**Background**

Machine builders who make press, weld and forging cells need to pick up long, narrow steel parts, some still hot, where suction cups burn and jaws find no room. We supply end-of-arm tooling to these builders. We want a pneumatic switchable magnetic gripper: permanent magnets that compressed air turns on and off. We expect to sell 400 a year, as a middle-priced product.

**Goals**

- Carry 16.7 kg, gripped over its centre of mass. Breakaway pull 818 N, sideways holding force 248 N.
- Hold flat plate, and round bar or tube from 30 mm diameter.
- Keep holding if the air fails.
- When off, keep no more than 2 N of pull.
- Switch within 0.3 s, from 2.5 bar on thick plate and from 4.5 bar away from the work. Supply pressure can reach 10 bar.
- Report on and off through two M8 x 1 inductive switches, which the user adds.

**Constraints**

- Work at 0 to 150 °C, held for any time, in air of up to 40 °C. The gripper hangs on a metal bracket. Iron dust is everywhere.
- The lowest 25 mm above the work must fit within 35 x 110 mm, to enter channels and flanges.
- Whole gripper within 135 x 55 x 155 mm and 1.4 kg, before fittings and switches.
- NAAMS mounting on both sides and the rear: one M8 thread midway between two 6 mm dowel holes, 30 mm apart.
- For the user's stops and guides: two M6 threads 22 mm apart on the front end above the magnets. Beside the magnets, two M5 threads 56 mm apart on each long side and 25 mm apart on each end.
- Air ports M5. No electric supply in the gripper.
- We are a machine shop working from bar and plate. This volume pays for no moulds or casting tools, and one fitter assembles each gripper by hand.

---

### What the magnets must hold

The payload weighs 16.7 x 9.81 = 164 N. A breakaway pull of 818 N is five times that, but 248 N sideways is only 1.5 times. A part carried on a vertical face therefore has much less in hand. There the user's stop, screwed to the housing's M5 threads and reaching under the part, must carry the weight; its size has to be worked out for the part. It must be non-magnetic, since steel across the housing's end would join the two poles and weaken the grip.

Two steel poles touch the work. Each has a flat land of 5.3 x 96.2 mm, or 414 mm² after its screw holes. For 818 N each land needs √(818 x µ0 / 414 mm²) = 1.58 T, which is 0.65 mWb. Eight magnet discs of 20 mm, about 9 mm high and of 0.87 T, offer 8 x 0.87 x 20 x 9 = 1.25 mWb before their slots are cut. About half must reach the work. At 150 °C SmCo5 gives some 6 % less flux, hence 12 % less pull, so the 818 N must be measured hot.

### A strong grip on a 35 mm face

Each magnet unit is a fixed disc under a turning one, both magnetised across the diameter. With opposite poles stacked, the flux closes inside the housing. Half a turn puts like poles together and sends it into the work.

| Choice | Alternative | Why it loses |
|---|---|---|
| Four 20 mm units in a row | One unit of the same magnet area | It is 40 mm across; the limit is 35 |
| Upright turning axes | One long magnet turning about its length | A 40 mm long actuator on the end of a 96.2 mm housing makes 136.2 mm; the limit is 135 |
| Gears between the discs | Cranks and a coupling bar | The bar passes a dead centre, where a crank can turn either way |
| Bought vane actuator on top | Cylinder and rack | The rack moves π x 25 x 190/360 = 41 mm, so rack and cylinder take over 82 mm beside the gears, with seals close to the hot housing |
| SmCo5 magnets, 0.87 T | Neodymium, about 1.3 T | Magnet torque grows with flux squared: 1.1 x (1.3/0.87)² = 2.5 N m off the work, against 1.8 from the actuator at 5 bar |

### Keeping the two poles apart

The housing is one steel block whose long walls are the poles. An 8 mm channel joins the four bores, leaving floor webs 1 mm thick and end webs 0.5 mm thick. These saturate: about 40 mm² x 2 T = 0.08 mWb, or 6 % of the flux, is lost. In return no joint is needed between the poles.

The shoes carry outer lands for plate and an inner vee at 40° for round work. A bar bottoms on the housing below about 24 mm.

### Off must mean off

Fixed discs are 9 mm high and turning discs 9.5, because their slots and grooves remove different amounts of flux. Both should then carry the same flux and cancel.

One stainless key runs through all four fixed discs. Its lug fits only the north wall. The turning discs have off-centre grooves, the gear tangs are off centre, and the actuator shaft has a single flat at each end, so no link fits half a turn out.

Play adds up to at most 5° at the last disc. From play alone, the pull left is at most 818 x sin²(2.5°) = 1.6 N. A flux difference of 5 % within a pair would bring it past 2 N, so discs must be measured and paired.

### Turning four discs, and staying on without air

Four equal gears of module 1 and 25 teeth stand 25 mm apart. They lie in a plate under the mounting block. In the block, the last gear would come within 7 mm of the nose face in line with the M6 holes, which are drilled 11 mm deep.

The torques below are estimates to be tested.

| Case | Needed, N m | Actuator gives, N m |
|---|---|---|
| On plate, 2.5 bar | 0.37 | 0.75 |
| On 1 mm sheet, 2.5 bar | 0.77 | 0.75 |
| Off the work, 4.5 bar | 1.12 | 1.55 |

At 10 bar the actuator gives 1.8 x 10/5 = 3.6 N m. If the last disc jams, a tooth takes 3.6/0.0125 = 288 N. Root stress is 288/(5 x 1 x 0.34) = 169 MPa, or some 290 with the notch; case-hardened steel stands about 600 in reversed bending.

The stroke is 190°. It starts exactly at OFF and ends 10° past dead centre. Play takes at most 5°, so the magnets press the vane onto its ON stop when air fails. On thick plate that torque vanishes, and with only actuator friction to hold the position a knock could drop the part. A ball plunger in the sensor cap's 11 mm flange therefore drops into a notch in the flag's hub at ON. The notch lies 3° late, so the ball also presses the vane onto its stop, with about 14 N x 4.8 mm = 0.067 N m. Off balance on the shaft are the vane, some 7 g at 11 mm, and the flag's arm, 2 g at 9 mm: 95 g mm in all. A knock must pass 0.067/0.000095 = 700 m/s², about 70 times gravity, to free them.

To let go, the actuator must overcome the ball and at most 1.1 x sin 10° = 0.19 N m from the magnets, together 0.26 against its 0.75 at 2.5 bar. On the plain hub the ball drags by 18 N x 0.15 x 6 mm = 0.02 N m, which the table includes. Thin sheet therefore needs about 2.6 bar.

### Keeping 150 °C away from the air motor

Gear plate and gasket are glass-reinforced laminate, 10.75 mm together. A laminate ring with a collar and three air windows separates the actuator from the block. On a steel bracket the actuator should settle near 64 °C, an estimate to be tested, against the 80 °C ordered. The user's switches, usually rated to 70 °C, stand on top and need measuring too.

The laminate grows more than steel, so the six M3 stack screws get 20.5 mm of free length. Tightened to 0.5 N m, each clamps 0.5/(0.2 x 0.003) = 830 N. Breakaway adds 818/6 = 136 N, and the sideways load, taken at the block's underside, 248 x 38.75/(3 x 21) = 153 N. Together that is 289 N; heat cycles must show that laminate creep leaves more clamp than this.

### Hanging it on the bracket

The rear face is the hardest case. The pull acts 64.5 mm ahead of it, and the M8 sits 10 mm above the block's lower bearing edge: 818 x 64.5/10 = 5.3 kN. A class 8.8 screw at 25 N m clamps 25/(0.2 x 0.008) = 15.6 kN, and the 13 mm aluminium thread strips at about π x 8 x 13 x 0.5 x 160 MPa = 26 kN. Hardened bushes line the dowel holes, since bare aluminium would wear.

### Pieces for 400 a year

| Piece | Material | Process and what it asks |
|---|---|---|
| Magnet housing | Mild steel S235 | Milled; bores and channel last, with the jaws on the ends |
| Pole shoes | Mild steel S235, nickel | Milled on a foot, ground as a pair |
| Closures, key | Stainless 304 | Cut from sheet; non-magnetic |
| Thrust shims | Phosphor bronze | Cut from sheet |
| Magnet carriers | Stainless 303 | Turned; slot and pin holes in one set-up |
| Gears | 16MnCr5 | Turned, hobbed, hardened, ground |
| Gasket, gear plate, ring | Glass-reinforced laminate | Cut with carbide tools |
| Mounting block | Aluminium 6061-T6 | Milled; one set-up per NAAMS face |
| Dowel bushes | Tool steel O1 | Turned, hardened, ground |
| Screw plugs | Brass C360 | Turned, knurled |
| Sensor flag | Tool steel O1 | Milled from flat bar, hardened against wear by the ball |
| Sensor cap | Aluminium 6061-T6 | Turned, then milled to leave three lugs |

Magnets, actuator, flanged bushes, ball plunger, pins and screws are bought. The actuator brings its own seals, bearings and stops.

### Air, switches and assembly

Two M5 ports take the hoses. Exhaust throttles at the valve set the speed; at 900°/s a stroke takes 190/900 = 0.21 s. Two switches screw into the cap, and a steel flag on the shaft lies under one at each end. Two cross holes in the cap take cable ties.

Bond closures, key and fixed discs into the housing. Add shims, turning discs and carriers, then gasket, bushed plate and gears. Lower the block, drive the stack screws, press in the plugs and fit the shoes. Ring, actuator, flag and cap follow, held by three long M5 screws. The flag's set screw gets only 0.5 N m, since the notch leaves 1 mm of wall. The ball plunger goes in last, at OFF: in until its body, not only the ball, touches the flag, then a quarter turn back, which is 0.2 mm. For service, back the plunger out; the three long screws then release cap and actuator without opening the magnets.

### Check against the brief

| Target | Verdict |
|---|---|
| 16.7 kg, 818 N, 248 N | To be tested; the sideways force needs a friction coefficient of 0.30; oiled steel gives about half, so the lands may need a rougher face |
| Plate, and round work from 30 mm | Both poles touch from about 24 mm; pull on round work to be tested |
| Hold without air | To be tested, above all against knocks on thick plate, where the detent holds with 0.067 N m |
| Off pull up to 2 N | To be tested; play leaves at most 1.6 N, unequal discs add to it |
| Switching at 2.5 and 4.5 bar, 0.3 s | To be tested |
| 10 bar | To be tested; actuator ordered for it |
| Work at 150 °C, air at 40 °C | To be tested |
| Iron dust | To be tested; closures and gasket shut the bores |
| Lowest 25 mm within 35 x 110 | Met; 31.1 x 96.2 |
| 135 x 55 x 155 mm | Met; 119.5 x 50 x 139.8 |
| 1.4 kg | Met; about 1.2 kg |
| NAAMS, M6, M5 and switch threads | Met; dowel holes 30 mm apart with M8 midway, M6 22 apart, M5 56 and 25, two M8 x 1, air ports M5 |
| Report on and off | To be tested; the flag passes 1.5 mm below a switch set level with the ceiling of the cap's chamber |
| No electric supply in the gripper | Met |
| No moulds, fitted by hand | Every piece is cut or bought; fitting to be tried |
| Middle price | Not costed; parts and shop hours at 400 a year must be added up before release |

Four weak spots stay open. Thin sheet has no torque margin at 2.5 bar and needs about 2.6, so the instructions must ask for 4.5 there. The 190° stroke and 80 °C rating must be confirmed with the actuator's supplier before any order, or another actuator found. An insulating bracket would bring the actuator to about its 80 °C limit and the stack screws close to their proof stress. Reaching the gears means pulling the pressed plugs.

design.py (build123d, millimetres) builds the pieces and their assembly, and ends with product, the parts list, where each made piece names the folder of its shop programs. Its other words: bodies: what moves as one, the first standing still; joins: how the copies of a body hold; joints: a tree, each at 0 in the pose drawn; couples: gears, screws, belts and cables; order: each copy with the way it comes from, and how far; show: about six seconds of the product at work; stands: false if it is held, hung or bolted down; mounted: what a wall, door or bench holds; carries: the load of its use; yearly: how many are made in a year; spec: the ratings, loads, sizes and flows of such a product; drives: what moves each axis; tools: tool points with their payload; tolerances: datums, sizes and fits that matter, by piece.

FILE: design.py
"""Pneumatic switchable magnetic gripper: four 20 mm magnets in a row, NAAMS mounting block, bought vane actuator, sensor cap.

The actuator stands on the z axis and the nose points to -y. It is drawn switched OFF.
Half a turn of the vane runs through four equal gears and brings like poles of each pair of discs together: ON.
"""

import math

from build123d import *


LEAD = 0.3  # lead-in chamfer of bores and shaft ends
MOUTH = 0.2  # chamfer of tapped holes and thin-walled bores
RUN = 0.03  # play of a journal or pilot, taken off the shaft
TIGHT = 0.03  # interference of a made piece that is pressed in
PIN_FIT = 0.02  # an m6 pin's hole is reamed so much under size to grip it, or over size to slip on
SHEET_PLAY = 0.2  # of the laser-cut key in the magnets' slots and the housing's channel
COARSE = {3: 0.5, 4: 0.7, 5: 0.8, 6: 1.0, 8: 1.25}  # ISO 261 pitches
TAP_DRILL = {3: 2.5, 4: 3.3, 5: 4.2, 6: 5.0, 8: 6.8}
CLEARANCE = {3: 3.4, 4: 4.3, 5: 5.3}  # ISO 273
CAP_HEAD = {3: (5.5, 3, 2.5), 4: (7, 4, 3), 5: (8.5, 5, 4)}  # ISO 4762: head diameter, height, key

# Magnet row
PITCH = 25
ROW = [(0, -PITCH * k) for k in range(4)]
MIDDLE = -1.5 * PITCH
MAGNET_D, TURNING_H, FIXED_H = 20, 9.5, 9  # magnetised across the diameter; slot and grooves leave both discs the same flux, so they cancel at OFF
NORTH_OFFSET = 2  # slot and grooves lie so far toward a disc's north pole, so it fits only with that pole the right way
OVERRUN = 10  # the stroke starts at magnetic OFF and ends so many degrees past dead centre at ON; the train's play takes 5 at most
CLOSURE_D, SHIM_D, FOIL_T, GLUE_LINE = 20, 19.8, 0.3, 0.05
CARRIER_D, CARRIER_T, CARRIER_SLOT_L = 19.6, 3.5, 9
DRIVE_PIN_D, DRIVE_PIN_L, DRIVE_PIN_Y, MAGNET_GROOVE_W = 2.5, 8, 7.2, 2.6
DRIVE_PIN_HOLE = DRIVE_PIN_D - PIN_FIT
KEY_W, KEY_T, KEY_L, KEY_EAR_W, KEY_CORNER = 2.5, 1.5, 93, 3.6, 0.3  # one key runs through the slots of all four fixed discs
MAGNET_SLOT_DEPTH = 2

# Magnet housing: its long walls are the north and the south pole
BODY_W, HOUSING_L, HOUSING_H = 31.12, 96.2, 23
MAGNET_BORE, WINDOW_D, LEDGE_H = 20.2, 19.3, 0.5
FLUX_GAP_W, WEB_T = 8, 1  # channel between the bores, so that only thin webs bridge the poles
KEY_BAY, KEY_BAY_D = (-FLUX_GAP_W / 2, MIDDLE), 4  # in the north wall, for the key's lug
SIDE_HOLE_SPAN, SIDE_HOLE_Z, SIDE_TAP = 56, 10.1, (5, 5, 7.4)  # taps: size, thread depth, drilled depth
END_HOLE_SPAN, END_HOLE_Z, END_TAP = 25, 11.5, (5, 7, 9.4)
SHOE_TAP = (3, 5, 6.5)
SHOE_SCREW_X, SHOE_SCREW_Y = 12, (-44.5, -25, 25, 44.5)  # from the middle of the row
STACK_TAP, STACK_SCREW_L = (3, 9, 10), 25
STACK_RELIEF = 3.5  # the thread starts so deep, which leaves the screws 20.5 free to follow the plate in the heat
STACK_SCREW_X = 10.5
STACK_SCREWS = [(side * STACK_SCREW_X, MIDDLE + k * PITCH) for k in (1, 0, -1) for side in (-1, 1)]
STACK_DOWEL_D, STACK_DOWEL_ROOM = 2.5, 2.7  # loose in the steel housing, since it and the block grow unequally in the heat
STACK_DOWELS = [(13.2, -9.2), (-13.2, -59.2)]  # unevenly spaced, so the plate goes on one way
STACK_DOWEL_L, DOWEL_IN, DOWEL_HOLE_DEPTH, BLOCK_DOWEL_DEPTH = 18, 4, 5, 4

# Pole shoes: flat lands outside, a vee for round work inside
SHOE_H, SHOE_LAND, SHOE_SLOPE = 5, 5.3, 40
SHOE_TOE = 0.25  # land in place of a feather edge
SHOE_INNER = BODY_W / 2 - SHOE_LAND - (SHOE_H - SHOE_TOE) / math.tan(math.radians(SHOE_SLOPE))
COUNTERBORE_D, SHOE_SEAT, SHOE_SCREW_L = 6, 3.2, 6
LOW_HEAD = (5.5, 2, 2)  # DIN 7984 M3: it stays 1.2 under the land and 0.4 under the vee

# Heat gasket and gear plate: both are glass laminate, and stand between the hot housing and the block
GASKET_L, GASKET_T, GASKET_CORNER = 100.4, 0.5, 1.5
PLATE_L, PLATE_H, PLATE_REAR, CORNER = 117.5, 10.25, 25, 2
NOSE_Y = PLATE_REAR - PLATE_L
GEAR_POCKET_D, GEAR_POCKET_DEPTH, WAIST_R = 27.6, 6.5, 1
CARRIER_ROOM_D, FLANGE_SINK = 21, 0.75

# Gears, and the flanged bushes that carry them: bore, outside, length, flange
MODULE, TEETH, PRESSURE_ANGLE, BACKLASH, GEAR_W = 1, 25, 20, 0.06, 5
GEAR_BUSH, BOSS_BUSH = (6, 8, 4, 12), (12, 14, 7, 20)
BUSH_WALL = 1  # also the radius under the flange, and the chamfer of the seat that clears it
FLANGE_ROOM, BUSH_HOLE_DEPTH = 0.5, 5
UPPER_JOURNAL_L, LOWER_JOURNAL_L, RELIEF_W, RELIEF_DEPTH = 4.25, 4.55, 1, 0.15
GEAR_TANG_W, GEAR_TANG_L, SLOT_PLAY = 3, 3.5, 0.1  # the tangs stay as hardened
TANG_OFFSET = 0.5  # so a gear enters its carrier one way only
DRIVE_BOSS_L, SOCKET_DEPTH, SOCKET_FLAT_W, SOCKET_PLAY, SOCKET_ROOT_R = 9, 8.5, 5.4, 0.1, 0.5  # D-shaped socket for the actuator's shaft
SOCKET_RELIEF_D = 3.2  # at both ends of the socket's flat, for the cutter

# Mounting block. NAAMS faces: one M8 between two 6 mm dowel holes, 30 apart
BLOCK_W, BLOCK_L, BLOCK_H, BLOCK_REAR, NOSE_H, BLOCK_BEVEL = 50, 72, 22, 27, 12, 2
BLOCK_FRONT = BLOCK_REAR - BLOCK_L
NAAMS_PITCH, NAAMS_SIDE_Y, NAAMS_SIDE_Z, NAAMS_SIDE_TAP = 15, BLOCK_REAR - 47, 11.95, (8, 12.5, 15.75)
NAAMS_REAR_Z, NAAMS_REAR_TAP = 12, (8, 13, 15.75)
NAAMS_HOLE_DEPTH, NAAMS_MOUTH = 9.9, 0.5
DOWEL_BUSH_D, DOWEL_BUSH_BORE, DOWEL_BUSH_MOUTH = 9, 6.03, 0.4  # pressing in closes the bore by 0.012, to the NAAMS 6 +0.01/+0.04
DOWEL_BUSH_SINK = 0.5  # under the face, so that the bracket never bears on a bush
DOWEL_BUSH_L = NAAMS_HOLE_DEPTH - DOWEL_BUSH_SINK
NOSE_HOLE_SPAN, NOSE_HOLE_Z, NOSE_TAP = 22, 6, (6, 8, 11)
STACK_SEAT_Z, COLLAR_D, PILOT_DEPTH, ACTUATOR_TAP = 6.25, 20, 6, (5, 13, 14.5)
PLUG_D, PLUG_T = 8, 1
PLUG_L = 2.5  # the shank has a straight knurl

# Vane actuator: the usual size-30 unit of 15 cm3, bought complete, with its bearings, seals and both end stops inside
ACTUATOR_D, RING_T, LOWER_H, UPPER_H, SEAM = 50, 1, 18, 22, 0.3
BOLT_R, NOTCH_W, NOTCH_DEPTH = 21.5, 8.6, 5.5
NOTCH_ROOT, NOTCH_CORNER = 17.7, 3.2
CAP_SCREW_ANGLES, BODY_SCREW_ANGLES = (270, 30, 150), (90, 210, 330)
CAP_SCREW_L, BODY_SCREW_L, BODY_TAP = 55, 25, (4, 10, 12.5)
PORT_ANGLES, PORT_Z, PORT_SPOT_D, PORT_SPOT_DEPTH = (245, 295), 12, 10.5, 1  # A switches ON, B OFF
PORT_TAP = (5, 4.8, 6.2)
PILOT_D, LOWER_BOSS_H, UPPER_BOSS_H = 16, 5, 2
SHAFT_D, SHAFT_UNDER, SHAFT_LEAD, FLAT_DEPTH = 8, 0.02, 0.5, 1  # 8 g7, with one flat at each end
LONG_END, LONG_FLAT, SHORT_END, SHORT_FLAT = 22, 12, 13, 8  # the shaft's ends stand so far out of the body
STROKE = 180 + OVERRUN
FLAT_ANGLE = OVERRUN / 2  # the actuator's stops put the flats so far beyond the line of the sensors at each end
SHAFT_L, FLAT_Y = LONG_END + LOWER_H + UPPER_H + SHORT_END, SHAFT_D / 2 - FLAT_DEPTH

# Insulating ring: its collar centres the actuator's pilot in the block, and its windows leave air between the two
COLLAR_L = LOWER_BOSS_H - RING_T
RING_HUB_D, RING_RIM_W, RING_SPOKE_W, RING_WINDOW_R = 23, 2, 9, 3.2

# Sensor cap, for two M8 x 1 proximity switches
HEIGHT = 134.76  # without the shoes
CAP_FLANGE_H, TOWER_D, TOWER_BLEND, CAP_GAP, LUG_PLAY, HEAD_ROOM_W, HEAD_ROOM_DEPTH = 11, 30.5, 0.8, 0.1, 0.1, 10, 8.5
SENSOR_R, SENSOR_D, SENSOR_PITCH, CENTRE_MARK_D = 10, 8, 1, 1
TIE_HOLE_D, TIE_HOLE_X, TIE_HOLE_DROPS = 4.6, 11.2, (9.5, 19)
CAP_ROOM_D, CAP_ROOM_H, SENSOR_THREAD_L, SENSOR_RELIEF_D = 27, 14, 12, 8.2
FLAG_HUB_D, FLAG_W, FLAG_L, FLAG_H, FLAG_HUB_H, FLAG_ROOT_R, FLAG_CORNER_R = 12, 8, 12.4, 7.5, 6, 4.2, 1
FLAG_STEP_Y, SET_SCREW_D, SET_SCREW_L, SET_SCREW_KEY = 6.5, 4, 8, 2

# Detent: a ball plunger in the cap's flange drops into a notch in the flag's hub at ON
DETENT_D, DETENT_L, DETENT_BALL, DETENT_Z = 5, 12, 3, 7
DETENT_GAP, DETENT_OUT = 0.2, 0.15  # from plunger to hub, and the ball's reach; it is drawn pressed back, as at OFF
DETENT_NOTCH_R, DETENT_LATE = 7, 3  # the notch lies so many degrees late, so the ball presses the vane onto its ON stop

# Levels above the shoes' faces
Z_HOUSING = SHOE_H
Z_CLOSURE = Z_HOUSING + LEDGE_H + GLUE_LINE
Z_FIXED = Z_CLOSURE + FOIL_T + GLUE_LINE
Z_TURNING = Z_FIXED + FIXED_H + FOIL_T
Z_CARRIER = Z_TURNING + TURNING_H  # the carrier's top stays 0.5 under its gear's shoulder, and the gear can lift 0.25 more
Z_GASKET = Z_HOUSING + HOUSING_H
Z_PLATE = Z_GASKET + GASKET_T
Z_BLOCK = Z_PLATE + PLATE_H
Z_GEAR = Z_BLOCK - GEAR_POCKET_DEPTH + BUSH_WALL
Z_RING = Z_BLOCK + BLOCK_H
Z_LOWER = Z_RING + RING_T
Z_SPLIT = Z_LOWER + LOWER_H
Z_CAP = Z_SPLIT + UPPER_H
Z_FLAG = Z_CAP + SHORT_END - SHORT_FLAT
CAP_H = Z_HOUSING + HEIGHT - Z_CAP

UP = (Align.CENTER, Align.CENTER, Align.MIN)
DOWN = (Align.CENTER, Align.CENTER, Align.MAX)


def polar(radius, angles):
    return [(radius * math.cos(math.radians(a)), radius * math.sin(math.radians(a))) for a in angles]


def mouths(points, normal):
    """Places for holes that enter a face with this outward normal."""
    return [Plane(origin=p, z_dir=normal).location for p in points]


def on_top(points, z):
    return mouths([(x, y, z) for x, y in points], (0, 0, 1))


def underneath(points, z=0):
    return mouths([(x, y, z) for x, y in points], (0, 0, -1))


def seat(d, depth, lead=LEAD):
    """A hole with a lead-in chamfer, at the current places."""
    Hole(d / 2, depth)
    Cone(d / 2, d / 2 + lead, lead, align=DOWN, mode=Mode.SUBTRACT)


def tapped(size, thread, drilled, lead=MOUTH):
    """A blind tapped hole with a chamfered mouth, at the current places."""
    seat(size, thread, lead)
    Hole(TAP_DRILL[size] / 2, drilled)


def housing_side_holes(side):
    return [(side * BODY_W / 2, MIDDLE + k * SIDE_HOLE_SPAN / 2, SIDE_HOLE_Z) for k in (1, -1)]


def housing_end_holes(end):
    return [(k * END_HOLE_SPAN / 2, MIDDLE + end * HOUSING_L / 2, END_HOLE_Z) for k in (-1, 1)]


SHOE_SCREWS = [(side * SHOE_SCREW_X, MIDDLE + y) for side in (1, -1) for y in SHOE_SCREW_Y]
SHOE_SCALLOPS = [(0, y - MIDDLE) for _, y in ROW]
NOSE_HOLES = [(k * NOSE_HOLE_SPAN / 2, NOSE_Y, NOSE_HOLE_Z) for k in (-1, 1)]
NAAMS_FACES = [  # outward normal, the two dowel holes, the tapped hole and its tap
    *[((side, 0, 0), [(side * BLOCK_W / 2, NAAMS_SIDE_Y + k * NAAMS_PITCH, NAAMS_SIDE_Z) for k in (1, -1)], (side * BLOCK_W / 2, NAAMS_SIDE_Y, NAAMS_SIDE_Z), NAAMS_SIDE_TAP) for side in (-1, 1)],
    ((0, 1, 0), [(k * NAAMS_PITCH, BLOCK_REAR, NAAMS_REAR_Z) for k in (-1, 1)], (0, BLOCK_REAR, NAAMS_REAR_Z), NAAMS_REAR_TAP),
]
CAP_SCREWS, BODY_SCREWS = polar(BOLT_R, CAP_SCREW_ANGLES), polar(BOLT_R, BODY_SCREW_ANGLES)
PORTS = polar(ACTUATOR_D / 2 - PORT_SPOT_DEPTH, PORT_ANGLES)
DRIVE_PINS = [(NORTH_OFFSET, k * DRIVE_PIN_Y) for k in (1, -1)]
SENSORS = [(0, k * SENSOR_R) for k in (1, -1)]  # OFF at the rear, ON toward the nose


def make_magnet_housing():
    with BuildPart() as housing:
        with Locations((0, MIDDLE)):
            Box(BODY_W, HOUSING_L, HOUSING_H, align=UP)
        with Locations(on_top(ROW, HOUSING_H)):
            seat(MAGNET_BORE, HOUSING_H - LEDGE_H, MOUTH)
            Hole(WINDOW_D / 2)
        with Locations((0, MIDDLE, WEB_T)):
            Box(FLUX_GAP_W, 3 * PITCH, HOUSING_H, align=UP, mode=Mode.SUBTRACT)
        with Locations(on_top([KEY_BAY], HOUSING_H)):
            Hole(KEY_BAY_D / 2, HOUSING_H - WEB_T)
        with Locations(on_top(STACK_SCREWS, HOUSING_H)):
            seat(CLEARANCE[3], STACK_RELIEF, MOUTH)
            tapped(*STACK_TAP)
        with Locations(on_top(STACK_DOWELS, HOUSING_H)):
            seat(STACK_DOWEL_ROOM, DOWEL_HOLE_DEPTH)
        with Locations(underneath(SHOE_SCREWS)):
            tapped(*SHOE_TAP)
        for way in (-1, 1):
            with Locations(mouths(housing_side_holes(way), (way, 0, 0))):
                tapped(*SIDE_TAP)
            with Locations(mouths(housing_end_holes(way), (0, way, 0))):
                tapped(*END_TAP)
    return housing.part


def make_pole_shoe():
    with BuildPart() as shoe:
        with BuildSketch(Plane.XZ):
            Polygon((BODY_W / 2 - SHOE_LAND, 0), (BODY_W / 2, 0), (BODY_W / 2, SHOE_H), (SHOE_INNER, SHOE_H), (SHOE_INNER, SHOE_H - SHOE_TOE), align=None)
        extrude(amount=HOUSING_L / 2, both=True)
        with Locations(SHOE_SCALLOPS):  # clear of the magnets' faces
            Hole(WINDOW_D / 2)
        with Locations(underneath([(SHOE_SCREW_X, y) for y in SHOE_SCREW_Y])):
            CounterBoreHole(CLEARANCE[3] / 2, COUNTERBORE_D / 2, SHOE_SEAT)
    return shoe.part


def make_disc(d, t):
    with BuildPart() as disc:
        Cylinder(d / 2, t, align=UP)
    return disc.part


def make_bottom_closure():
    return make_disc(CLOSURE_D, FOIL_T)


def make_thrust_shim():
    return make_disc(SHIM_D, FOIL_T)


def magnet_blank(height):
    """A disc with its north pole on +x."""
    Cylinder(MAGNET_D / 2, height, align=UP)
    chamfer(edges().filter_by(GeomType.CIRCLE), LEAD)


def make_fixed_magnet():
    with BuildPart() as magnet:
        magnet_blank(FIXED_H)
        with BuildSketch(Plane.XZ):  # slot for the key, with a lead-in
            with Locations((NORTH_OFFSET, 0)):
                RectangleRounded(KEY_W + SHEET_PLAY, 2 * MAGNET_SLOT_DEPTH, KEY_CORNER)
                RegularPolygon((KEY_W + SHEET_PLAY) / 2 + LEAD, 4)
        extrude(amount=MAGNET_D / 2, both=True, mode=Mode.SUBTRACT)
    return magnet.part


def make_turning_magnet():
    with BuildPart() as magnet:
        magnet_blank(TURNING_H)
        with BuildSketch():  # rim grooves for the drive pins
            with Locations([(NORTH_OFFSET, k * MAGNET_D / 2) for k in (1, -1)]):
                SlotCenterToCenter(MAGNET_D - 2 * DRIVE_PIN_Y + LEAD, MAGNET_GROOVE_W, rotation=90)
        extrude(amount=TURNING_H, mode=Mode.SUBTRACT)
    return magnet.part


def key_outline():
    with BuildSketch() as outline:
        with Locations((NORTH_OFFSET, 0)):
            Rectangle(KEY_W, KEY_L)
            Rectangle(FLUX_GAP_W / 2 - NORTH_OFFSET, KEY_EAR_W, align=(Align.MIN, Align.CENTER))
        with Locations((0, PITCH), (0, -PITCH)):
            Rectangle(FLUX_GAP_W - SHEET_PLAY, KEY_EAR_W)
        fillet([v for v in outline.vertices() if v.X < FLUX_GAP_W / 2], KEY_CORNER)
        with Locations((FLUX_GAP_W / 2, 0)):
            Circle(KEY_EAR_W / 2)
    return outline.sketch


def make_magnet_key():
    """Clocks the fixed discs. Two ears fill the housing's channel, and the round lug finds a bay only in the north wall."""
    with BuildPart() as key:
        extrude(key_outline(), KEY_T)
    return key.part


def make_magnet_carrier():
    with BuildPart() as carrier:
        Cylinder(CARRIER_D / 2, CARRIER_T, align=UP)
        chamfer(carrier.edges().filter_by(GeomType.CIRCLE), LEAD)
        with BuildSketch():  # square to the pins, so the disc finds its own centre
            with Locations((0, TANG_OFFSET)):
                SlotOverall(CARRIER_SLOT_L, GEAR_TANG_W + SLOT_PLAY)
        extrude(amount=CARRIER_T, mode=Mode.SUBTRACT)
        chamfer(carrier.faces().sort_by(Axis.Z)[-1].inner_wires()[0].edges(), LEAD)
        with Locations(on_top(DRIVE_PINS, CARRIER_T)):
            seat(DRIVE_PIN_HOLE, CARRIER_T, MOUTH)
    return carrier.part


def gasket_holes():
    """The openings match the magnet bores, so the gasket covers the housing's thin end webs and shuts iron dust out."""
    return [(ROW, MAGNET_BORE), (STACK_SCREWS, CLEARANCE[3]), (STACK_DOWELS, STACK_DOWEL_ROOM)]


def gasket_outline():
    with BuildSketch() as outline:
        with Locations((0, MIDDLE)):
            RectangleRounded(BODY_W, GASKET_L, GASKET_CORNER)
    return outline.sketch


def make_heat_gasket():
    with BuildPart() as gasket:
        extrude(gasket_outline(), GASKET_T)
        for points, d in gasket_holes():
            with Locations(points):
                Hole(d / 2)
    return gasket.part


def plate_outline():
    with BuildSketch() as outline:
        with Locations((0, PLATE_REAR - PLATE_L / 2)):
            RectangleRounded(BODY_W, PLATE_L, CORNER)
    return outline.sketch


def gear_pocket():
    with BuildSketch() as pocket:
        with Locations(ROW):
            Circle(GEAR_POCKET_D / 2)
        fillet([v for v in pocket.vertices() if 1 < abs(v.X) < GEAR_POCKET_D / 4], WAIST_R)
    return pocket.sketch


def make_gear_plate():
    with BuildPart() as plate:
        extrude(plate_outline(), PLATE_H)
        extrude(Pos(0, 0, PLATE_H) * gear_pocket(), -GEAR_POCKET_DEPTH, mode=Mode.SUBTRACT)
        with Locations(on_top(ROW, PLATE_H - GEAR_POCKET_DEPTH)):
            seat(GEAR_BUSH[1], PLATE_H, BUSH_WALL)
        with Locations(underneath(ROW)):
            Hole(CARRIER_ROOM_D / 2, FLANGE_SINK)
        with Locations(STACK_SCREWS):
            Hole(CLEARANCE[3] / 2)
        with Locations(on_top(STACK_DOWELS, PLATE_H)):
            seat(STACK_DOWEL_D + PIN_FIT, PLATE_H)
    return plate.part


def gear_outline():
    """Involute teeth, the first on +x."""
    pitch_r = MODULE * TEETH / 2
    base_r, tip_r, root_r = pitch_r * math.cos(math.radians(PRESSURE_ANGLE)), pitch_r + MODULE, pitch_r - 1.25 * MODULE

    def involute(r):
        pressure = math.acos(base_r / r)
        return math.tan(pressure) - pressure

    def flank(r, centre, side):
        half = (math.pi * MODULE / 2 - BACKLASH) / (2 * pitch_r) + involute(pitch_r) - involute(max(r, base_r))
        return polar(r, [centre + side * math.degrees(half)])[0]

    radii = [base_r + (tip_r - base_r) * (k / 4) ** 1.5 for k in range(5)]
    step, root_half = 360 / TEETH, 2
    with BuildSketch() as outline:
        with BuildLine():
            for centre in [k * step for k in range(TEETH)]:
                for side in (-1, 1):
                    Spline([flank(r, centre, side) for r in radii])
                    foot = polar(root_r, [centre + side * (step / 2 - root_half)])[0]
                    RadiusArc(flank(base_r, centre, side), foot, 0.8 * MODULE * side)
                RadiusArc(flank(tip_r, centre, -1), flank(tip_r, centre, 1), -tip_r)
                RadiusArc(*polar(root_r, [centre + step / 2 - root_half, centre + step / 2 + root_half]), -root_r)
        make_face()
    return outline.sketch


def journal(d, length):
    """Half section of a journal that starts at z = 0 with a grinding relief."""
    r = (d - RUN) / 2
    return [(0, 0), (r - RELIEF_DEPTH, 0), (r - RELIEF_DEPTH, RELIEF_W), (r, RELIEF_W), (r, length - LEAD), (r - LEAD, length), (0, length)]


def socket_outline(turn=0):
    """The bore for either end of the actuator's shaft; its flat lies on +y, before the turn."""
    flat = FLAT_Y + SOCKET_PLAY / 2
    with BuildSketch() as outline:
        Circle((SHAFT_D - SHAFT_UNDER + SOCKET_PLAY) / 2)
        with Locations((0, flat)):
            Rectangle(SHAFT_D, SHAFT_D, align=(Align.CENTER, Align.MIN), mode=Mode.SUBTRACT)
        with Locations((0, flat - SOCKET_RELIEF_D / 2)):
            SlotCenterToCenter(SOCKET_FLAT_W, SOCKET_RELIEF_D)
        fillet([v for v in outline.vertices() if abs(v.X) > SOCKET_FLAT_W / 2 and 0 < v.Y < flat - SOCKET_RELIEF_D / 2], SOCKET_RELIEF_D / 2)
    return Rot(0, 0, turn) * outline.sketch


def drive_socket():
    """The flat is timed so that the discs stand exactly at OFF with the actuator on its OFF stop."""
    return socket_outline(FLAT_ANGLE - 90)


def make_gear(driving=False):
    bore, length = (BOSS_BUSH[0], DRIVE_BOSS_L) if driving else (GEAR_BUSH[0], UPPER_JOURNAL_L)
    with BuildPart() as gear:
        extrude(gear_outline(), GEAR_W)
        with BuildSketch(Plane.XZ):
            Polygon([(r, GEAR_W + z) for r, z in journal(bore, length)], align=None)
            Polygon([(r, -z) for r, z in reversed(journal(GEAR_BUSH[0], LOWER_JOURNAL_L + GEAR_TANG_L))], align=None)
        revolve(axis=Axis.Z)
        with Locations([(TANG_OFFSET + side * GEAR_TANG_W, 0, -LOWER_JOURNAL_L) for side in (-1, 1)]):  # tang for the carrier
            Box(GEAR_TANG_W, 2 * GEAR_TANG_W, GEAR_TANG_L, align=DOWN, mode=Mode.SUBTRACT)
        if driving:
            extrude(Pos(0, 0, GEAR_W + length) * drive_socket(), -SOCKET_DEPTH, mode=Mode.SUBTRACT)
            fillet(gear.faces().filter_by(Plane.XY).sort_by_distance((0, 0, GEAR_W + length - SOCKET_DEPTH))[0].edges(), SOCKET_ROOT_R)
            chamfer(gear.faces().sort_by(Axis.Z)[-1].inner_wires()[0].edges(), LEAD)
    return gear.part


def make_drive_gear():
    return make_gear(driving=True)


def block_outline():
    with BuildSketch() as outline:
        with Locations((0, BLOCK_REAR - BLOCK_L / 2)):
            Rectangle(BLOCK_W, BLOCK_L)
        add(plate_outline())
    return outline.sketch


def make_mounting_block():
    with BuildPart() as block:
        with Locations((0, BLOCK_REAR - BLOCK_L / 2)):
            Box(BLOCK_W, BLOCK_L, BLOCK_H, align=UP)
        chamfer(block.edges().group_by(Axis.Z)[0], BLOCK_BEVEL)
        extrude(plate_outline(), NOSE_H)
        with Locations(on_top(ROW[:1], BLOCK_H)):
            seat(COLLAR_D, PILOT_DEPTH)
        for points, (_, outside, _, flange), depth in ((ROW[:1], BOSS_BUSH, BLOCK_H - PILOT_DEPTH), (ROW[1:], GEAR_BUSH, BUSH_HOLE_DEPTH)):
            with Locations(underneath(points)):
                Hole((flange + FLANGE_ROOM) / 2, FLANGE_SINK)
            with Locations(underneath(points, FLANGE_SINK)):
                seat(outside, depth - FLANGE_SINK, BUSH_WALL)
        for points, top in ((STACK_SCREWS[:4], BLOCK_H), (STACK_SCREWS[4:], NOSE_H)):
            with Locations(on_top(points, top)):
                seat(COUNTERBORE_D, top - STACK_SEAT_Z)
                Hole(CLEARANCE[3] / 2)
        with Locations(underneath(STACK_DOWELS)):
            seat(STACK_DOWEL_D - PIN_FIT, BLOCK_DOWEL_DEPTH)
        with Locations(on_top(CAP_SCREWS, BLOCK_H)):
            tapped(*ACTUATOR_TAP)
        for normal, dowels, screw, tap in NAAMS_FACES:
            with Locations(mouths(dowels, normal)):
                seat(DOWEL_BUSH_D, NAAMS_HOLE_DEPTH)
            with Locations(mouths([screw], normal)):
                tapped(*tap, NAAMS_MOUTH)
        with Locations(mouths(NOSE_HOLES, (0, -1, 0))):
            tapped(*NOSE_TAP)
    return block.part


def make_dowel_bush():
    with BuildPart() as bush:
        Cylinder((DOWEL_BUSH_D + TIGHT) / 2, DOWEL_BUSH_L, align=DOWN)
        chamfer(bush.edges().sort_by(Axis.Z)[0], LEAD)
        seat(DOWEL_BUSH_BORE, DOWEL_BUSH_L, DOWEL_BUSH_MOUTH)
    return bush.part


def make_screw_plug():
    with BuildPart() as plug:
        Cylinder((COUNTERBORE_D + TIGHT) / 2, PLUG_L, align=DOWN)
        Cylinder(PLUG_D / 2, PLUG_T, align=UP)
        rims = plug.edges().filter_by(GeomType.CIRCLE).sort_by(Axis.Z)
        chamfer([rims[0], rims[-1]], LEAD)
    return plug.part


def ring_windows():
    """Three windows, between spokes that carry the cap screws' load."""
    with BuildSketch() as windows:
        Circle(ACTUATOR_D / 2 - RING_RIM_W)
        with PolarLocations(0, 3, CAP_SCREW_ANGLES[0]):
            Rectangle(ACTUATOR_D, RING_SPOKE_W, align=(Align.MIN, Align.CENTER), mode=Mode.SUBTRACT)
        Circle(RING_HUB_D / 2, mode=Mode.SUBTRACT)
        fillet(windows.edges().filter_by(GeomType.LINE).vertices(), RING_WINDOW_R)
    return windows.sketch


def make_insulating_ring():
    with BuildPart() as ring:
        Cylinder(ACTUATOR_D / 2, RING_T, align=UP)
        Cylinder((COLLAR_D - RUN) / 2, COLLAR_L, align=DOWN)
        chamfer(ring.edges().sort_by(Axis.Z)[0], LEAD)
        extrude(ring_windows(), RING_T, mode=Mode.SUBTRACT)
        with Locations(on_top(ROW[:1], RING_T)):
            seat(PILOT_D, RING_T + COLLAR_L)
        with Locations(CAP_SCREWS):
            Hole(CLEARANCE[5] / 2)
    return ring.part


def make_actuator_lower_body():
    with BuildPart() as body:
        Cylinder(ACTUATOR_D / 2, LOWER_H, align=UP)
        Cylinder((PILOT_D - RUN) / 2, LOWER_BOSS_H, align=DOWN)
        chamfer([e for e in body.edges().filter_by(GeomType.CIRCLE) if abs(e.center().Z) > 1], SEAM)
        Hole(SHAFT_D / 2)
        with Locations(CAP_SCREWS):
            Hole(CLEARANCE[5] / 2)
        with Locations(on_top(BODY_SCREWS, LOWER_H)):
            tapped(*BODY_TAP)
    return body.part


def notch_outline(play=0.0):
    """One rim notch along +x, open past the rim; less the play, it is a lug of the cap."""
    with BuildSketch() as notch:
        with Locations((NOTCH_ROOT + play, 0)):
            RectangleRounded(2 * NOTCH_W, NOTCH_W - 2 * play, NOTCH_CORNER - play, align=(Align.MIN, Align.CENTER))
    return notch.sketch


def make_actuator_upper_body():
    with BuildPart() as body:
        Cylinder(ACTUATOR_D / 2, UPPER_H, align=UP)
        Cylinder(PILOT_D / 2, UPPER_H + UPPER_BOSS_H, align=UP)
        chamfer([e for e in body.edges().filter_by(GeomType.CIRCLE) if e.radius > PILOT_D or e.center().Z > UPPER_H + 1], SEAM)
        Hole(SHAFT_D / 2)
        with BuildSketch(Plane.XY.offset(UPPER_H)):
            with PolarLocations(0, 6, CAP_SCREW_ANGLES[0]):
                add(notch_outline())
        extrude(amount=-NOTCH_DEPTH, mode=Mode.SUBTRACT)
        for points, size in ((CAP_SCREWS, 5), (BODY_SCREWS, 4)):
            with Locations(points):
                Hole(CLEARANCE[size] / 2)
        for x, y in PORTS:  # M5 air ports
            with Locations(mouths([(x, y, PORT_Z)], (x, y, 0))):
                Cylinder(PORT_SPOT_D / 2, 2 * PORT_SPOT_DEPTH, align=UP, mode=Mode.SUBTRACT)
                tapped(*PORT_TAP)
    return body.part


def make_vane_shaft():
    with BuildPart() as shaft:
        Cylinder((SHAFT_D - SHAFT_UNDER) / 2, SHAFT_L, align=UP)
        chamfer(shaft.edges().filter_by(GeomType.CIRCLE), SHAFT_LEAD)
        for z, length in ((0, LONG_FLAT), (SHAFT_L - SHORT_FLAT, SHORT_FLAT)):
            with Locations((0, FLAT_Y + SHAFT_D / 2, z)):
                Box(SHAFT_D, SHAFT_D, length, align=UP, mode=Mode.SUBTRACT)
    return shaft.part


def flag_outline():
    with BuildSketch() as outline:
        Rectangle(FLAG_W, FLAG_L, align=(Align.CENTER, Align.MIN))
        fillet(outline.vertices().group_by(Axis.Y)[-1], FLAG_CORNER_R)
        Circle(FLAG_HUB_D / 2)
        fillet([v for v in outline.vertices() if 0.1 < v.Y < FLAG_HUB_D / 2], FLAG_ROOT_R)
    return outline.sketch


def make_sensor_flag():
    """It sits on the shoulder of the shaft's flat, and its raised end lies under one proximity switch at each end of travel."""
    with BuildPart() as flag:
        extrude(flag_outline(), FLAG_H)
        with Locations((0, 0, FLAG_HUB_H)):
            Box(2 * FLAG_HUB_D, 2 * FLAG_STEP_Y, FLAG_H, align=UP, mode=Mode.SUBTRACT)
        extrude(socket_outline(), FLAG_H, mode=Mode.SUBTRACT)
        chamfer(flag.faces().sort_by(Axis.Z)[0].inner_wires()[0].edges(), LEAD)
        with Locations(polar(DETENT_NOTCH_R, [FLAT_ANGLE + DETENT_LATE])):  # the detent's notch, by the socket's cutter
            Hole(SOCKET_RELIEF_D / 2)
        with Locations(mouths([(0, FLAG_L, FLAG_HUB_H / 2)], (0, 1, 0))):
            seat(SET_SCREW_D, FLAG_L, MOUTH)
    return flag.part


def make_sensor_cap():
    with BuildPart() as cap:
        with BuildSketch(Plane.XY.offset(-NOTCH_DEPTH)):  # three lugs, which seat in the actuator's notches
            with PolarLocations(0, 3, CAP_SCREW_ANGLES[0]):
                add(notch_outline(LUG_PLAY))
            Circle(ACTUATOR_D / 2, mode=Mode.INTERSECT)
        extrude(amount=NOTCH_DEPTH + CAP_GAP)
        with Locations((0, 0, CAP_GAP)):
            Cylinder(ACTUATOR_D / 2, CAP_FLANGE_H - CAP_GAP, align=UP)
            Cylinder(TOWER_D / 2, CAP_H - CAP_GAP, align=UP)
        chamfer([e for e in cap.edges().filter_by(GeomType.CIRCLE) if e.center().Z > CAP_FLANGE_H + 1 or e.center().Z > 1 and e.radius > TOWER_D / 2 + 1], LEAD)
        fillet([e for e in cap.edges().filter_by(GeomType.CIRCLE) if abs(e.center().Z - CAP_FLANGE_H) < 1e-3 and e.radius < TOWER_D / 2 + 1], TOWER_BLEND)
        Hole(CAP_ROOM_D / 2, CAP_ROOM_H)
        with BuildSketch(Plane.XY.offset(CAP_FLANGE_H)):  # open recesses for the screw heads
            with PolarLocations(BOLT_R + HEAD_ROOM_W / 2, 3, CAP_SCREW_ANGLES[0]):
                SlotCenterToCenter(HEAD_ROOM_W, HEAD_ROOM_W)
        extrude(amount=-HEAD_ROOM_DEPTH, mode=Mode.SUBTRACT)
        with Locations(CAP_SCREWS):
            Hole(CLEARANCE[5] / 2)
        with Locations(on_top(SENSORS, CAP_H)):
            seat(SENSOR_D, SENSOR_THREAD_L, MOUTH)
        with Locations(SENSORS):
            Hole(SENSOR_RELIEF_D / 2, CAP_H - SENSOR_THREAD_L)
        with Locations((0, 0, CAP_H)):
            Cone(0, CENTRE_MARK_D / 2, CENTRE_MARK_D / 2, align=DOWN, mode=Mode.SUBTRACT)
        with Locations(mouths([(TIE_HOLE_X, 0, CAP_H - drop) for drop in TIE_HOLE_DROPS], (0, -1, 0))):  # for cable ties
            Hole(TIE_HOLE_D / 2)
        with Locations(mouths([(-ACTUATOR_D / 2, 0, DETENT_Z)], (-1, 0, 0))):  # for the ball plunger, on the side that the flag never sweeps
            seat(DETENT_D, ACTUATOR_D / 2, MOUTH)
    return cap.part


def make_cap_screw(size, length, head=None):
    across, high, key = head or CAP_HEAD[size]
    with BuildPart() as screw:
        Cylinder(size / 2, length, align=DOWN)
        Cylinder(across / 2, high, align=UP)
        rims = screw.edges().filter_by(GeomType.CIRCLE).sort_by(Axis.Z)
        chamfer([rims[0], rims[-1]], 0.1 * size)
        with BuildSketch(Plane.XY.offset(high)):
            RegularPolygon(key / 2, 6, major_radius=False)
        extrude(amount=-0.55 * high, mode=Mode.SUBTRACT)
    return screw.part


def make_set_screw():
    with BuildPart() as screw:
        Cylinder(SET_SCREW_D / 2, SET_SCREW_L, align=DOWN)
        chamfer(screw.edges().sort_by(Axis.Z)[0], 0.12 * SET_SCREW_D)
        with BuildSketch():
            RegularPolygon(SET_SCREW_KEY / 2, 6, major_radius=False)
        extrude(amount=-0.75 * SET_SCREW_D, mode=Mode.SUBTRACT)
    return screw.part


def make_ball_plunger():
    with BuildPart() as plunger:
        Cylinder(DETENT_D / 2, DETENT_L, align=DOWN)
        chamfer(plunger.edges().sort_by(Axis.Z)[0], 0.12 * DETENT_D)
        Box(2 * DETENT_D, 0.16 * DETENT_D, 0.56 * DETENT_D, mode=Mode.SUBTRACT)  # screwdriver slot
        with Locations((0, 0, DETENT_BALL / 2 - DETENT_L - DETENT_OUT)):
            Sphere(DETENT_BALL / 2)
    return plunger.part


def make_pin(d, length):
    with BuildPart() as pin:
        Cylinder(d / 2, length, align=UP)
        chamfer(pin.edges().filter_by(GeomType.CIRCLE), 0.1 * d)
    return pin.part


def make_flanged_bush(bore, outside, length, flange):
    with BuildPart() as bush:
        Cylinder(outside / 2, length - BUSH_WALL, align=DOWN)
        chamfer(bush.edges().sort_by(Axis.Z)[0], LEAD)
        Cylinder(flange / 2, BUSH_WALL, align=UP)
        fillet(bush.edges().filter_by(GeomType.CIRCLE).group_by(Axis.Z)[-2].sort_by(SortBy.RADIUS)[0], BUSH_WALL)
        Hole(bore / 2)
        fillet(bush.edges().filter_by(GeomType.CIRCLE).group_by(Axis.Z)[-1].sort_by(SortBy.RADIUS)[0], 0.9 * BUSH_WALL)
    return bush.part

if __name__ == "__main__":
    shoe, closure, shim, carrier, gear = make_pole_shoe(), make_bottom_closure(), make_thrust_shim(), make_magnet_carrier(), make_gear()
    fixed_magnet, turning_magnet, dowel_bush, plug = make_fixed_magnet(), make_turning_magnet(), make_dowel_bush(), make_screw_plug()
    gear_bush, drive_pin, stack_dowel = make_flanged_bush(*GEAR_BUSH), make_pin(DRIVE_PIN_D, DRIVE_PIN_L), make_pin(STACK_DOWEL_D, STACK_DOWEL_L)
    shoe_screw, stack_screw, body_screw, cap_screw = make_cap_screw(3, SHOE_SCREW_L, LOW_HEAD), make_cap_screw(3, STACK_SCREW_L), make_cap_screw(4, BODY_SCREW_L), make_cap_screw(5, CAP_SCREW_L)
    to_north_wall, tooth_to_rear, flip = Rot(0, 0, 180), Rot(0, 0, 90), Rot(180, 0, 0)
    rotors, off_stop = [Pos(x, y) for x, y in ROW], Rot(0, 0, FLAT_ANGLE)
    assembly = Compound(children=[
        Pos(0, 0, Z_HOUSING) * make_magnet_housing(),  # Magnet housing-1
        *[Pos(0, MIDDLE, 0) * Rot(0, 0, turn) * shoe for turn in (0, 180)],  # Pole shoe
        *[Pos(x, y, SHOE_SEAT) * flip * shoe_screw for x, y in SHOE_SCREWS],  # Shoe screw
        *[Pos(x, y, Z_CLOSURE) * closure for x, y in ROW],  # Bottom closure
        Pos(0, MIDDLE, Z_HOUSING + WEB_T) * to_north_wall * make_magnet_key(),  # Magnet key-1
        *[Pos(x, y, Z_FIXED) * to_north_wall * fixed_magnet for x, y in ROW],  # Fixed magnet
        *[Pos(x, y, Z_TURNING - FOIL_T) * shim for x, y in ROW],  # Thrust shim
        *[place * Pos(0, 0, Z_TURNING) * turning_magnet for place in rotors],  # Turning magnet
        *[place * Pos(0, 0, Z_CARRIER) * carrier for place in rotors],  # Magnet carrier
        *[place * Pos(x, y, Z_CARRIER + CARRIER_T - DRIVE_PIN_L) * drive_pin for place in rotors for x, y in DRIVE_PINS],  # Drive pin
        *[Pos(x, y, Z_GASKET - DOWEL_IN) * stack_dowel for x, y in STACK_DOWELS],  # Stack dowel
        Pos(0, 0, Z_GASKET) * make_heat_gasket(),  # Heat gasket-1
        Pos(0, 0, Z_PLATE) * make_gear_plate(),  # Gear plate-1
        *[Pos(x, y, Z_GEAR - BUSH_WALL) * gear_bush for x, y in ROW],  # Gear bush
        rotors[0] * Pos(0, 0, Z_GEAR) * tooth_to_rear * make_drive_gear(),  # Drive gear-1
        *[place * Pos(0, 0, Z_GEAR) * tooth_to_rear * gear for place in rotors[1:]],  # Gear
        Pos(0, 0, Z_BLOCK) * make_mounting_block(),  # Mounting block-1
        *[Pos(x, y, Z_BLOCK + FLANGE_SINK) * flip * gear_bush for x, y in ROW[1:]],  # Gear bush
        Pos(0, 0, Z_BLOCK + FLANGE_SINK) * flip * make_flanged_bush(*BOSS_BUSH),  # Drive gear bush-1
        *[Pos(0, 0, Z_BLOCK) * place * Pos(0, 0, -DOWEL_BUSH_SINK) * dowel_bush for normal, dowels, _, _ in NAAMS_FACES for place in mouths(dowels, normal)],  # Dowel bush
        *[Pos(x, y, Z_BLOCK + STACK_SEAT_Z) * stack_screw for x, y in STACK_SCREWS],  # Stack screw
        *[Pos(x, y, Z_BLOCK + (BLOCK_H if y > BLOCK_FRONT else NOSE_H)) * plug for x, y in STACK_SCREWS[2:]],  # Screw plug
        Pos(0, 0, Z_RING) * make_insulating_ring(),  # Insulating ring-1
        Pos(0, 0, Z_LOWER) * make_actuator_lower_body(),  # Actuator lower body-1
        Pos(0, 0, Z_SPLIT) * make_actuator_upper_body(),  # Actuator upper body-1
        *[Pos(x, y, Z_CAP - NOTCH_DEPTH) * body_screw for x, y in BODY_SCREWS],  # Body screw
        off_stop * Pos(0, 0, Z_LOWER - LONG_END) * make_vane_shaft(),  # Vane shaft-1
        off_stop * Pos(0, 0, Z_FLAG) * make_sensor_flag(),  # Sensor flag-1
        off_stop * Pos(0, FLAT_Y + SET_SCREW_L, Z_FLAG + FLAG_HUB_H / 2) * Rot(-90, 0, 0) * make_set_screw(),  # Flag set screw-1
        Pos(0, 0, Z_CAP) * make_sensor_cap(),  # Sensor cap-1
        *[Pos(x, y, Z_CAP + CAP_FLANGE_H - HEAD_ROOM_DEPTH) * cap_screw for x, y in CAP_SCREWS],  # Cap screw
        mouths([(-FLAG_HUB_D / 2 - DETENT_GAP - DETENT_L, 0, Z_CAP + DETENT_Z)], (-1, 0, 0))[0] * make_ball_plunger(),  # Ball plunger-1
    ])


def copies(name, *numbers):
    return [f"{name}-{n}" for n in numbers]


def made(folder, material, finish, **more):
    return {"folder": folder, "material": material, "finish": finish, **more}


def bought_bush(size, grams):
    return {"bought": "flanged composite bush {} x {} x {}, flange {}".format(*size), "material": "mild steel strip with sintered bronze and PTFE lining", "finish": "tin-plated steel", "grams": grams}


def stainless(name, grade=304):
    return {"bought": name, "material": f"stainless steel {grade}", "finish": "stainless steel"}


def magnet(height, cut, grams):
    name = f"SmCo5 disc magnet grade 18, {MAGNET_D} x {height}, diametral, 0.87 T, 250 C, {cut} square to the magnetisation and {NORTH_OFFSET} off centre toward north"
    return {"bought": name, "material": "sintered SmCo", "finish": "nickel", "grams": grams}


def actuator(material, finish, grams, **more):
    name = f"pneumatic vane rotary actuator size 30 (CRB2 type), {STROKE} deg, double shaft {SHAFT_D} with single flats, M5 ports, FKM seals, to 80 C, 1.5 to {MOST_BAR} bar, {RATED} N m at {RATED_BAR} bar"
    return {"bought": name, "material": material, "finish": finish, "grams": grams, **more}


def thread(size, start, way, length, male=False):
    return {"male": male, "d": size, "pitch": COARSE[size], "from": list(start), "to": list(Vector(start) + Vector(way).normalized() * length)}


def put(names, way=(0, 0, 1), travel=40):
    return {"put": [names] if isinstance(names, str) else names, "from": list(way), "travel": travel}


def group(name, first, *steps):
    return {"group": name, "steps": [{"put": [first]}, *steps]}


def rotor(n):
    return [f"Turning magnet-{n}", f"Magnet carrier-{n}", *copies("Drive pin", 2 * n - 1, 2 * n)]


ALUMINIUM, BELOW, UNITS = "aluminium 6061-T6", (0, 0, -1), (1, 2, 3, 4)
GEARS = ["Drive gear-1", *copies("Gear", 1, 2, 3)]
JOINTS = ["switch", "rotor 2", "rotor 3", "rotor 4"]
BREAKAWAY, SHEAR, MOST_BAR = 818, 248, 10
RATED, RATED_BAR = 1.8, 5
PEAK = RATED * MOST_BAR / RATED_BAR
ACTUATOR = ["Actuator lower body-1", "Actuator upper body-1", *copies("Body screw", 1, 2, 3), "Vane shaft-1"]

# The gripper has no cable or board of its own; the user's two 24 V proximity switches screw into the cap and report OFF and ON.
# Without air the magnets press the vane onto its ON stop, by 0.05 to 0.15 N m off the work and less on sheet; on thick plate they give no torque there, and the ball plunger holds with 0.067.
# Bolted to its bracket, in air of up to 40 C, it may hold work of 150 C for any time: gasket, plate and ring keep the actuator under its 80 C and the switches under 70.
# The stack screws are tightened to 0.5 N m and the cap screws to 2.5, which keeps them elastic on work of 150 C
# The flag's set screw is tightened to 0.5 N m, since the detent's notch leaves 1 mm of wall
# Epoxy, thread locker on every screw, and the grease on gears and shims are grades for 180 C
product = {
    "name": "Pneumatic switchable magnetic gripper, four 20 mm magnets in line, NAAMS mount",
    "yearly": 400,
    "pieces": {
        "Magnet housing": made("magnet_housing", "mild steel S235", "blackened steel"),
        "Pole shoe": made("pole_shoe", "mild steel S235", "nickel"),
        "Bottom closure": made("bottom_closure", "stainless steel 304", "stainless steel"),
        "Magnet key": made("magnet_key", "stainless steel 304", "stainless steel"),
        "Thrust shim": made("thrust_shim", "phosphor bronze", "bronze"),
        "Magnet carrier": made("magnet_carrier", "stainless steel 303", "stainless steel"),
        "Heat gasket": made("heat_gasket", "phenolic laminate", "black plastic"),
        "Gear plate": made("gear_plate", "phenolic laminate", "#f0d51e paint"),
        "Drive gear": made("drive_gear", "case-hardening steel 16MnCr5", "steel"),
        "Gear": made("gear", "case-hardening steel 16MnCr5", "steel"),
        "Mounting block": made("mounting_block", ALUMINIUM, "#f0d51e paint", inside="aluminium"),  # the NAAMS faces are masked and stay bare aluminium
        "Dowel bush": made("dowel_bush", "tool steel O1", "blackened steel"),
        "Screw plug": made("screw_plug", "brass C360", "bronze"),
        "Insulating ring": made("insulating_ring", "phenolic laminate", "white plastic"),
        "Sensor flag": made("sensor_flag", "tool steel O1", "blackened steel"),
        "Sensor cap": made("sensor_cap", ALUMINIUM, "black anodised"),
        "Actuator lower body": actuator("aluminium", "#cdbb6e anodised", 75, threads=[thread(4, (x, y, LOWER_H), BELOW, BODY_TAP[1]) for x, y in BODY_SCREWS]),
        "Actuator upper body": actuator("aluminium", "#cdbb6e anodised", 80, threads=[thread(5, (x, y, PORT_Z), (-x, -y, 0), PORT_TAP[1]) for x, y in PORTS]),
        "Body screw": actuator("stainless steel", "stainless steel", 3, threads=[thread(4, (0, 0, 0), BELOW, BODY_SCREW_L, male=True)]),
        "Vane shaft": actuator("stainless steel", "stainless steel", 36),
        "Fixed magnet": magnet(FIXED_H, "one slot in a face,", 22.6),
        "Turning magnet": magnet(TURNING_H, "two rim grooves on a chord", 23.3),
        "Gear bush": bought_bush(GEAR_BUSH, 1.1),
        "Drive gear bush": bought_bush(BOSS_BUSH, 3.35),
        "Drive pin": stainless(f"ISO2338 {DRIVE_PIN_D}x{DRIVE_PIN_L}"),
        "Stack dowel": stainless(f"ISO2338 {STACK_DOWEL_D}x{STACK_DOWEL_L}"),
        "Shoe screw": {**stainless(f"low head socket cap screw DIN 7984 M3x{SHOE_SCREW_L}"), "grams": 0.65, "threads": [thread(3, (0, 0, 0), BELOW, SHOE_SCREW_L, male=True)]},
        "Stack screw": stainless(f"ISO4762 M3x{STACK_SCREW_L} A4-80", 316),
        "Cap screw": stainless(f"ISO4762 M5x{CAP_SCREW_L}"),
        "Flag set screw": {"bought": f"ISO4026 M{SET_SCREW_D}x{SET_SCREW_L}"},
        "Ball plunger": {**stainless(f"ball spring plunger M{DETENT_D}x{DETENT_L}, slotted, ball {DETENT_BALL}, stroke 0.9, heavy spring of 10 to 20 N", 303), "grams": 1.2, "threads": [thread(DETENT_D, (0, 0, 0), BELOW, DETENT_L, male=True)]},
    },
    "bodies": {  # the thrust shims lie loose between the discs and are counted with the frame
        "frame": ["Mounting block-1"],
        "vane and rotor 1": ["Vane shaft-1", "Sensor flag-1", "Flag set screw-1", GEARS[0], *rotor(1)],
        **{f"rotor {n}": [GEARS[n - 1], *rotor(n)] for n in UNITS[1:]},
    },
    "joins": [
        *[[f"{name}-{n}", "Magnet housing-1", "glue"] for name in ("Bottom closure", "Fixed magnet") for n in UNITS],
        ["Magnet key-1", "Magnet housing-1", "glue"],
        *[[pin, f"Magnet carrier-{n}", "press"] for n in UNITS for pin in rotor(n)[2:]],
        *[[copy, "Gear plate-1", "press"] for copy in copies("Gear bush", *UNITS)],  # wrapped bushes are sold 0.04 over size, and drawn as fitted
        *[[copy, "Mounting block-1", "press"] for copy in [*copies("Gear bush", 5, 6, 7), "Drive gear bush-1", *copies("Stack dowel", 1, 2), *copies("Dowel bush", *range(1, 7)), *copies("Screw plug", *UNITS)]],
    ],
    "joints": [
        {"name": "switch", "type": "hinge", "on": "frame", "moves": "vane and rotor 1", "at": [0, 0, Z_SPLIT], "axis": [0, 0, -1], "range": [0, STROKE]},
        *[{"name": JOINTS[k], "type": "hinge", "on": "frame", "moves": JOINTS[k], "at": [*ROW[k], Z_GEAR + GEAR_W / 2], "axis": [0, 0, -1], "range": sorted([0, STROKE * (-1) ** k])} for k in (1, 2, 3)],
    ],
    "couples": [{"follows": JOINTS[k], "drive": JOINTS[k - 1], "ratio": -1, "between": [GEARS[k], GEARS[k - 1]]} for k in (1, 2, 3)],
    "drives": [{"joint": "switch", "by": ["Actuator upper body-1", "Vane shaft-1"], "rated": RATED, "peak": PEAK, "speed": 900, "brake": False}],
    "tools": [{"on": "Pole shoe-1", "at": [SHOE_SCREW_X, MIDDLE, 0], "payload_kg": 16.7}],
    "carries": [{"on": copies("Pole shoe", 1, 2), "newtons": BREAKAWAY}],
    "tolerances": {  # the NAAMS bushes lie within 0.02, and stay tight at 150 C
        "Dowel bush": {"general": "ISO 2768-mK", "features": [{"at": [0, 0, -DOWEL_BUSH_L / 2], "d": d, "size": size, "ra": 0.8} for d, size in ((DOWEL_BUSH_BORE, [0, 0.015]), (DOWEL_BUSH_D + TIGHT, "js5"))]},
        "Mounting block": {"general": "ISO 2768-mK", "features": [
            {"at": [p - n * DOWEL_BUSH_L / 2 for p, n in zip(point, normal)], "d": DOWEL_BUSH_D, "size": "H6", "position": 0.04} for normal, dowels, _, _ in NAAMS_FACES for point in dowels]},
    },
    "stands": False,
    "mounted": ["Mounting block-1"],
    "order": [
        {"put": ["Magnet housing-1"]},
        put(copies("Bottom closure", *UNITS)),
        put("Magnet key-1"),
        *[put(copies(name, *UNITS)) for name in ("Fixed magnet", "Thrust shim", "Turning magnet")],
        *[step for n in UNITS for step in (group(f"carrier {n}", f"Magnet carrier-{n}", put(rotor(n)[2:])), put(f"@carrier {n}"))],
        put("Heat gasket-1"),
        group("plate", "Gear plate-1", put(copies("Gear bush", *UNITS))),
        put("@plate"),
        *[put(gear) for gear in GEARS],
        group("block", "Mounting block-1", put([*copies("Gear bush", 5, 6, 7), "Drive gear bush-1", *copies("Stack dowel", 1, 2)], BELOW), *[put(copies("Dowel bush", 2 * k + 1, 2 * k + 2), face[0]) for k, face in enumerate(NAAMS_FACES)]),
        put("@block"),
        put(copies("Stack screw", *range(1, 7)), travel=50),
        put(copies("Screw plug", *UNITS)),
        put(copies("Pole shoe", 1, 2), BELOW),
        put(copies("Shoe screw", *range(1, 9)), BELOW),
        put("Insulating ring-1"),
        put(ACTUATOR),  # on its OFF stop, since the rotors rest at magnetic OFF
        put("Sensor flag-1"),
        put("Flag set screw-1", (*polar(1, [90 + FLAT_ANGLE])[0], 0)),
        put("Sensor cap-1"),
        put(copies("Cap screw", 1, 2, 3), travel=100),
        put("Ball plunger-1", (-1, 0, 0)),
    ],
    "show": [{"move": {"switch": angle}, "seconds": seconds} for angle, seconds in ((STROKE, 1.2), (STROKE, 1), (0, 1.2), (0, 0.6), (STROKE, 1), (0, 1))],
    "spec": {
        "size": [BLOCK_REAR - NOSE_Y, BLOCK_W, SHOE_H + HEIGHT],
        "grams": 1200,
        "celsius": [0, 150],  # of the work at the shoes
        "ambient": 40,
        "mates": [["Mounting block-1", "M8"], ["Mounting block-1", "M6"], ["Magnet housing-1", "M5"], ["Actuator upper body-1", "M5"], ["Sensor cap-1", "M8x1"]],
        "loads": [{"on": "Pole shoe-1", "newtons": SHEAR, "way": [1, 0, 0], "at": [SHOE_SCREW_X, MIDDLE, 0]}, {"in": "Actuator upper body-1", "bar": MOST_BAR}],
        "work": [{"drive": "switch", "by": "fluid", "out": "rotor 4", "travel": STROKE, "newtons": 1000 * RATED / len(UNITS), "rated": 1000 * RATED}],  # each rotor's share of the rated torque
    },
}
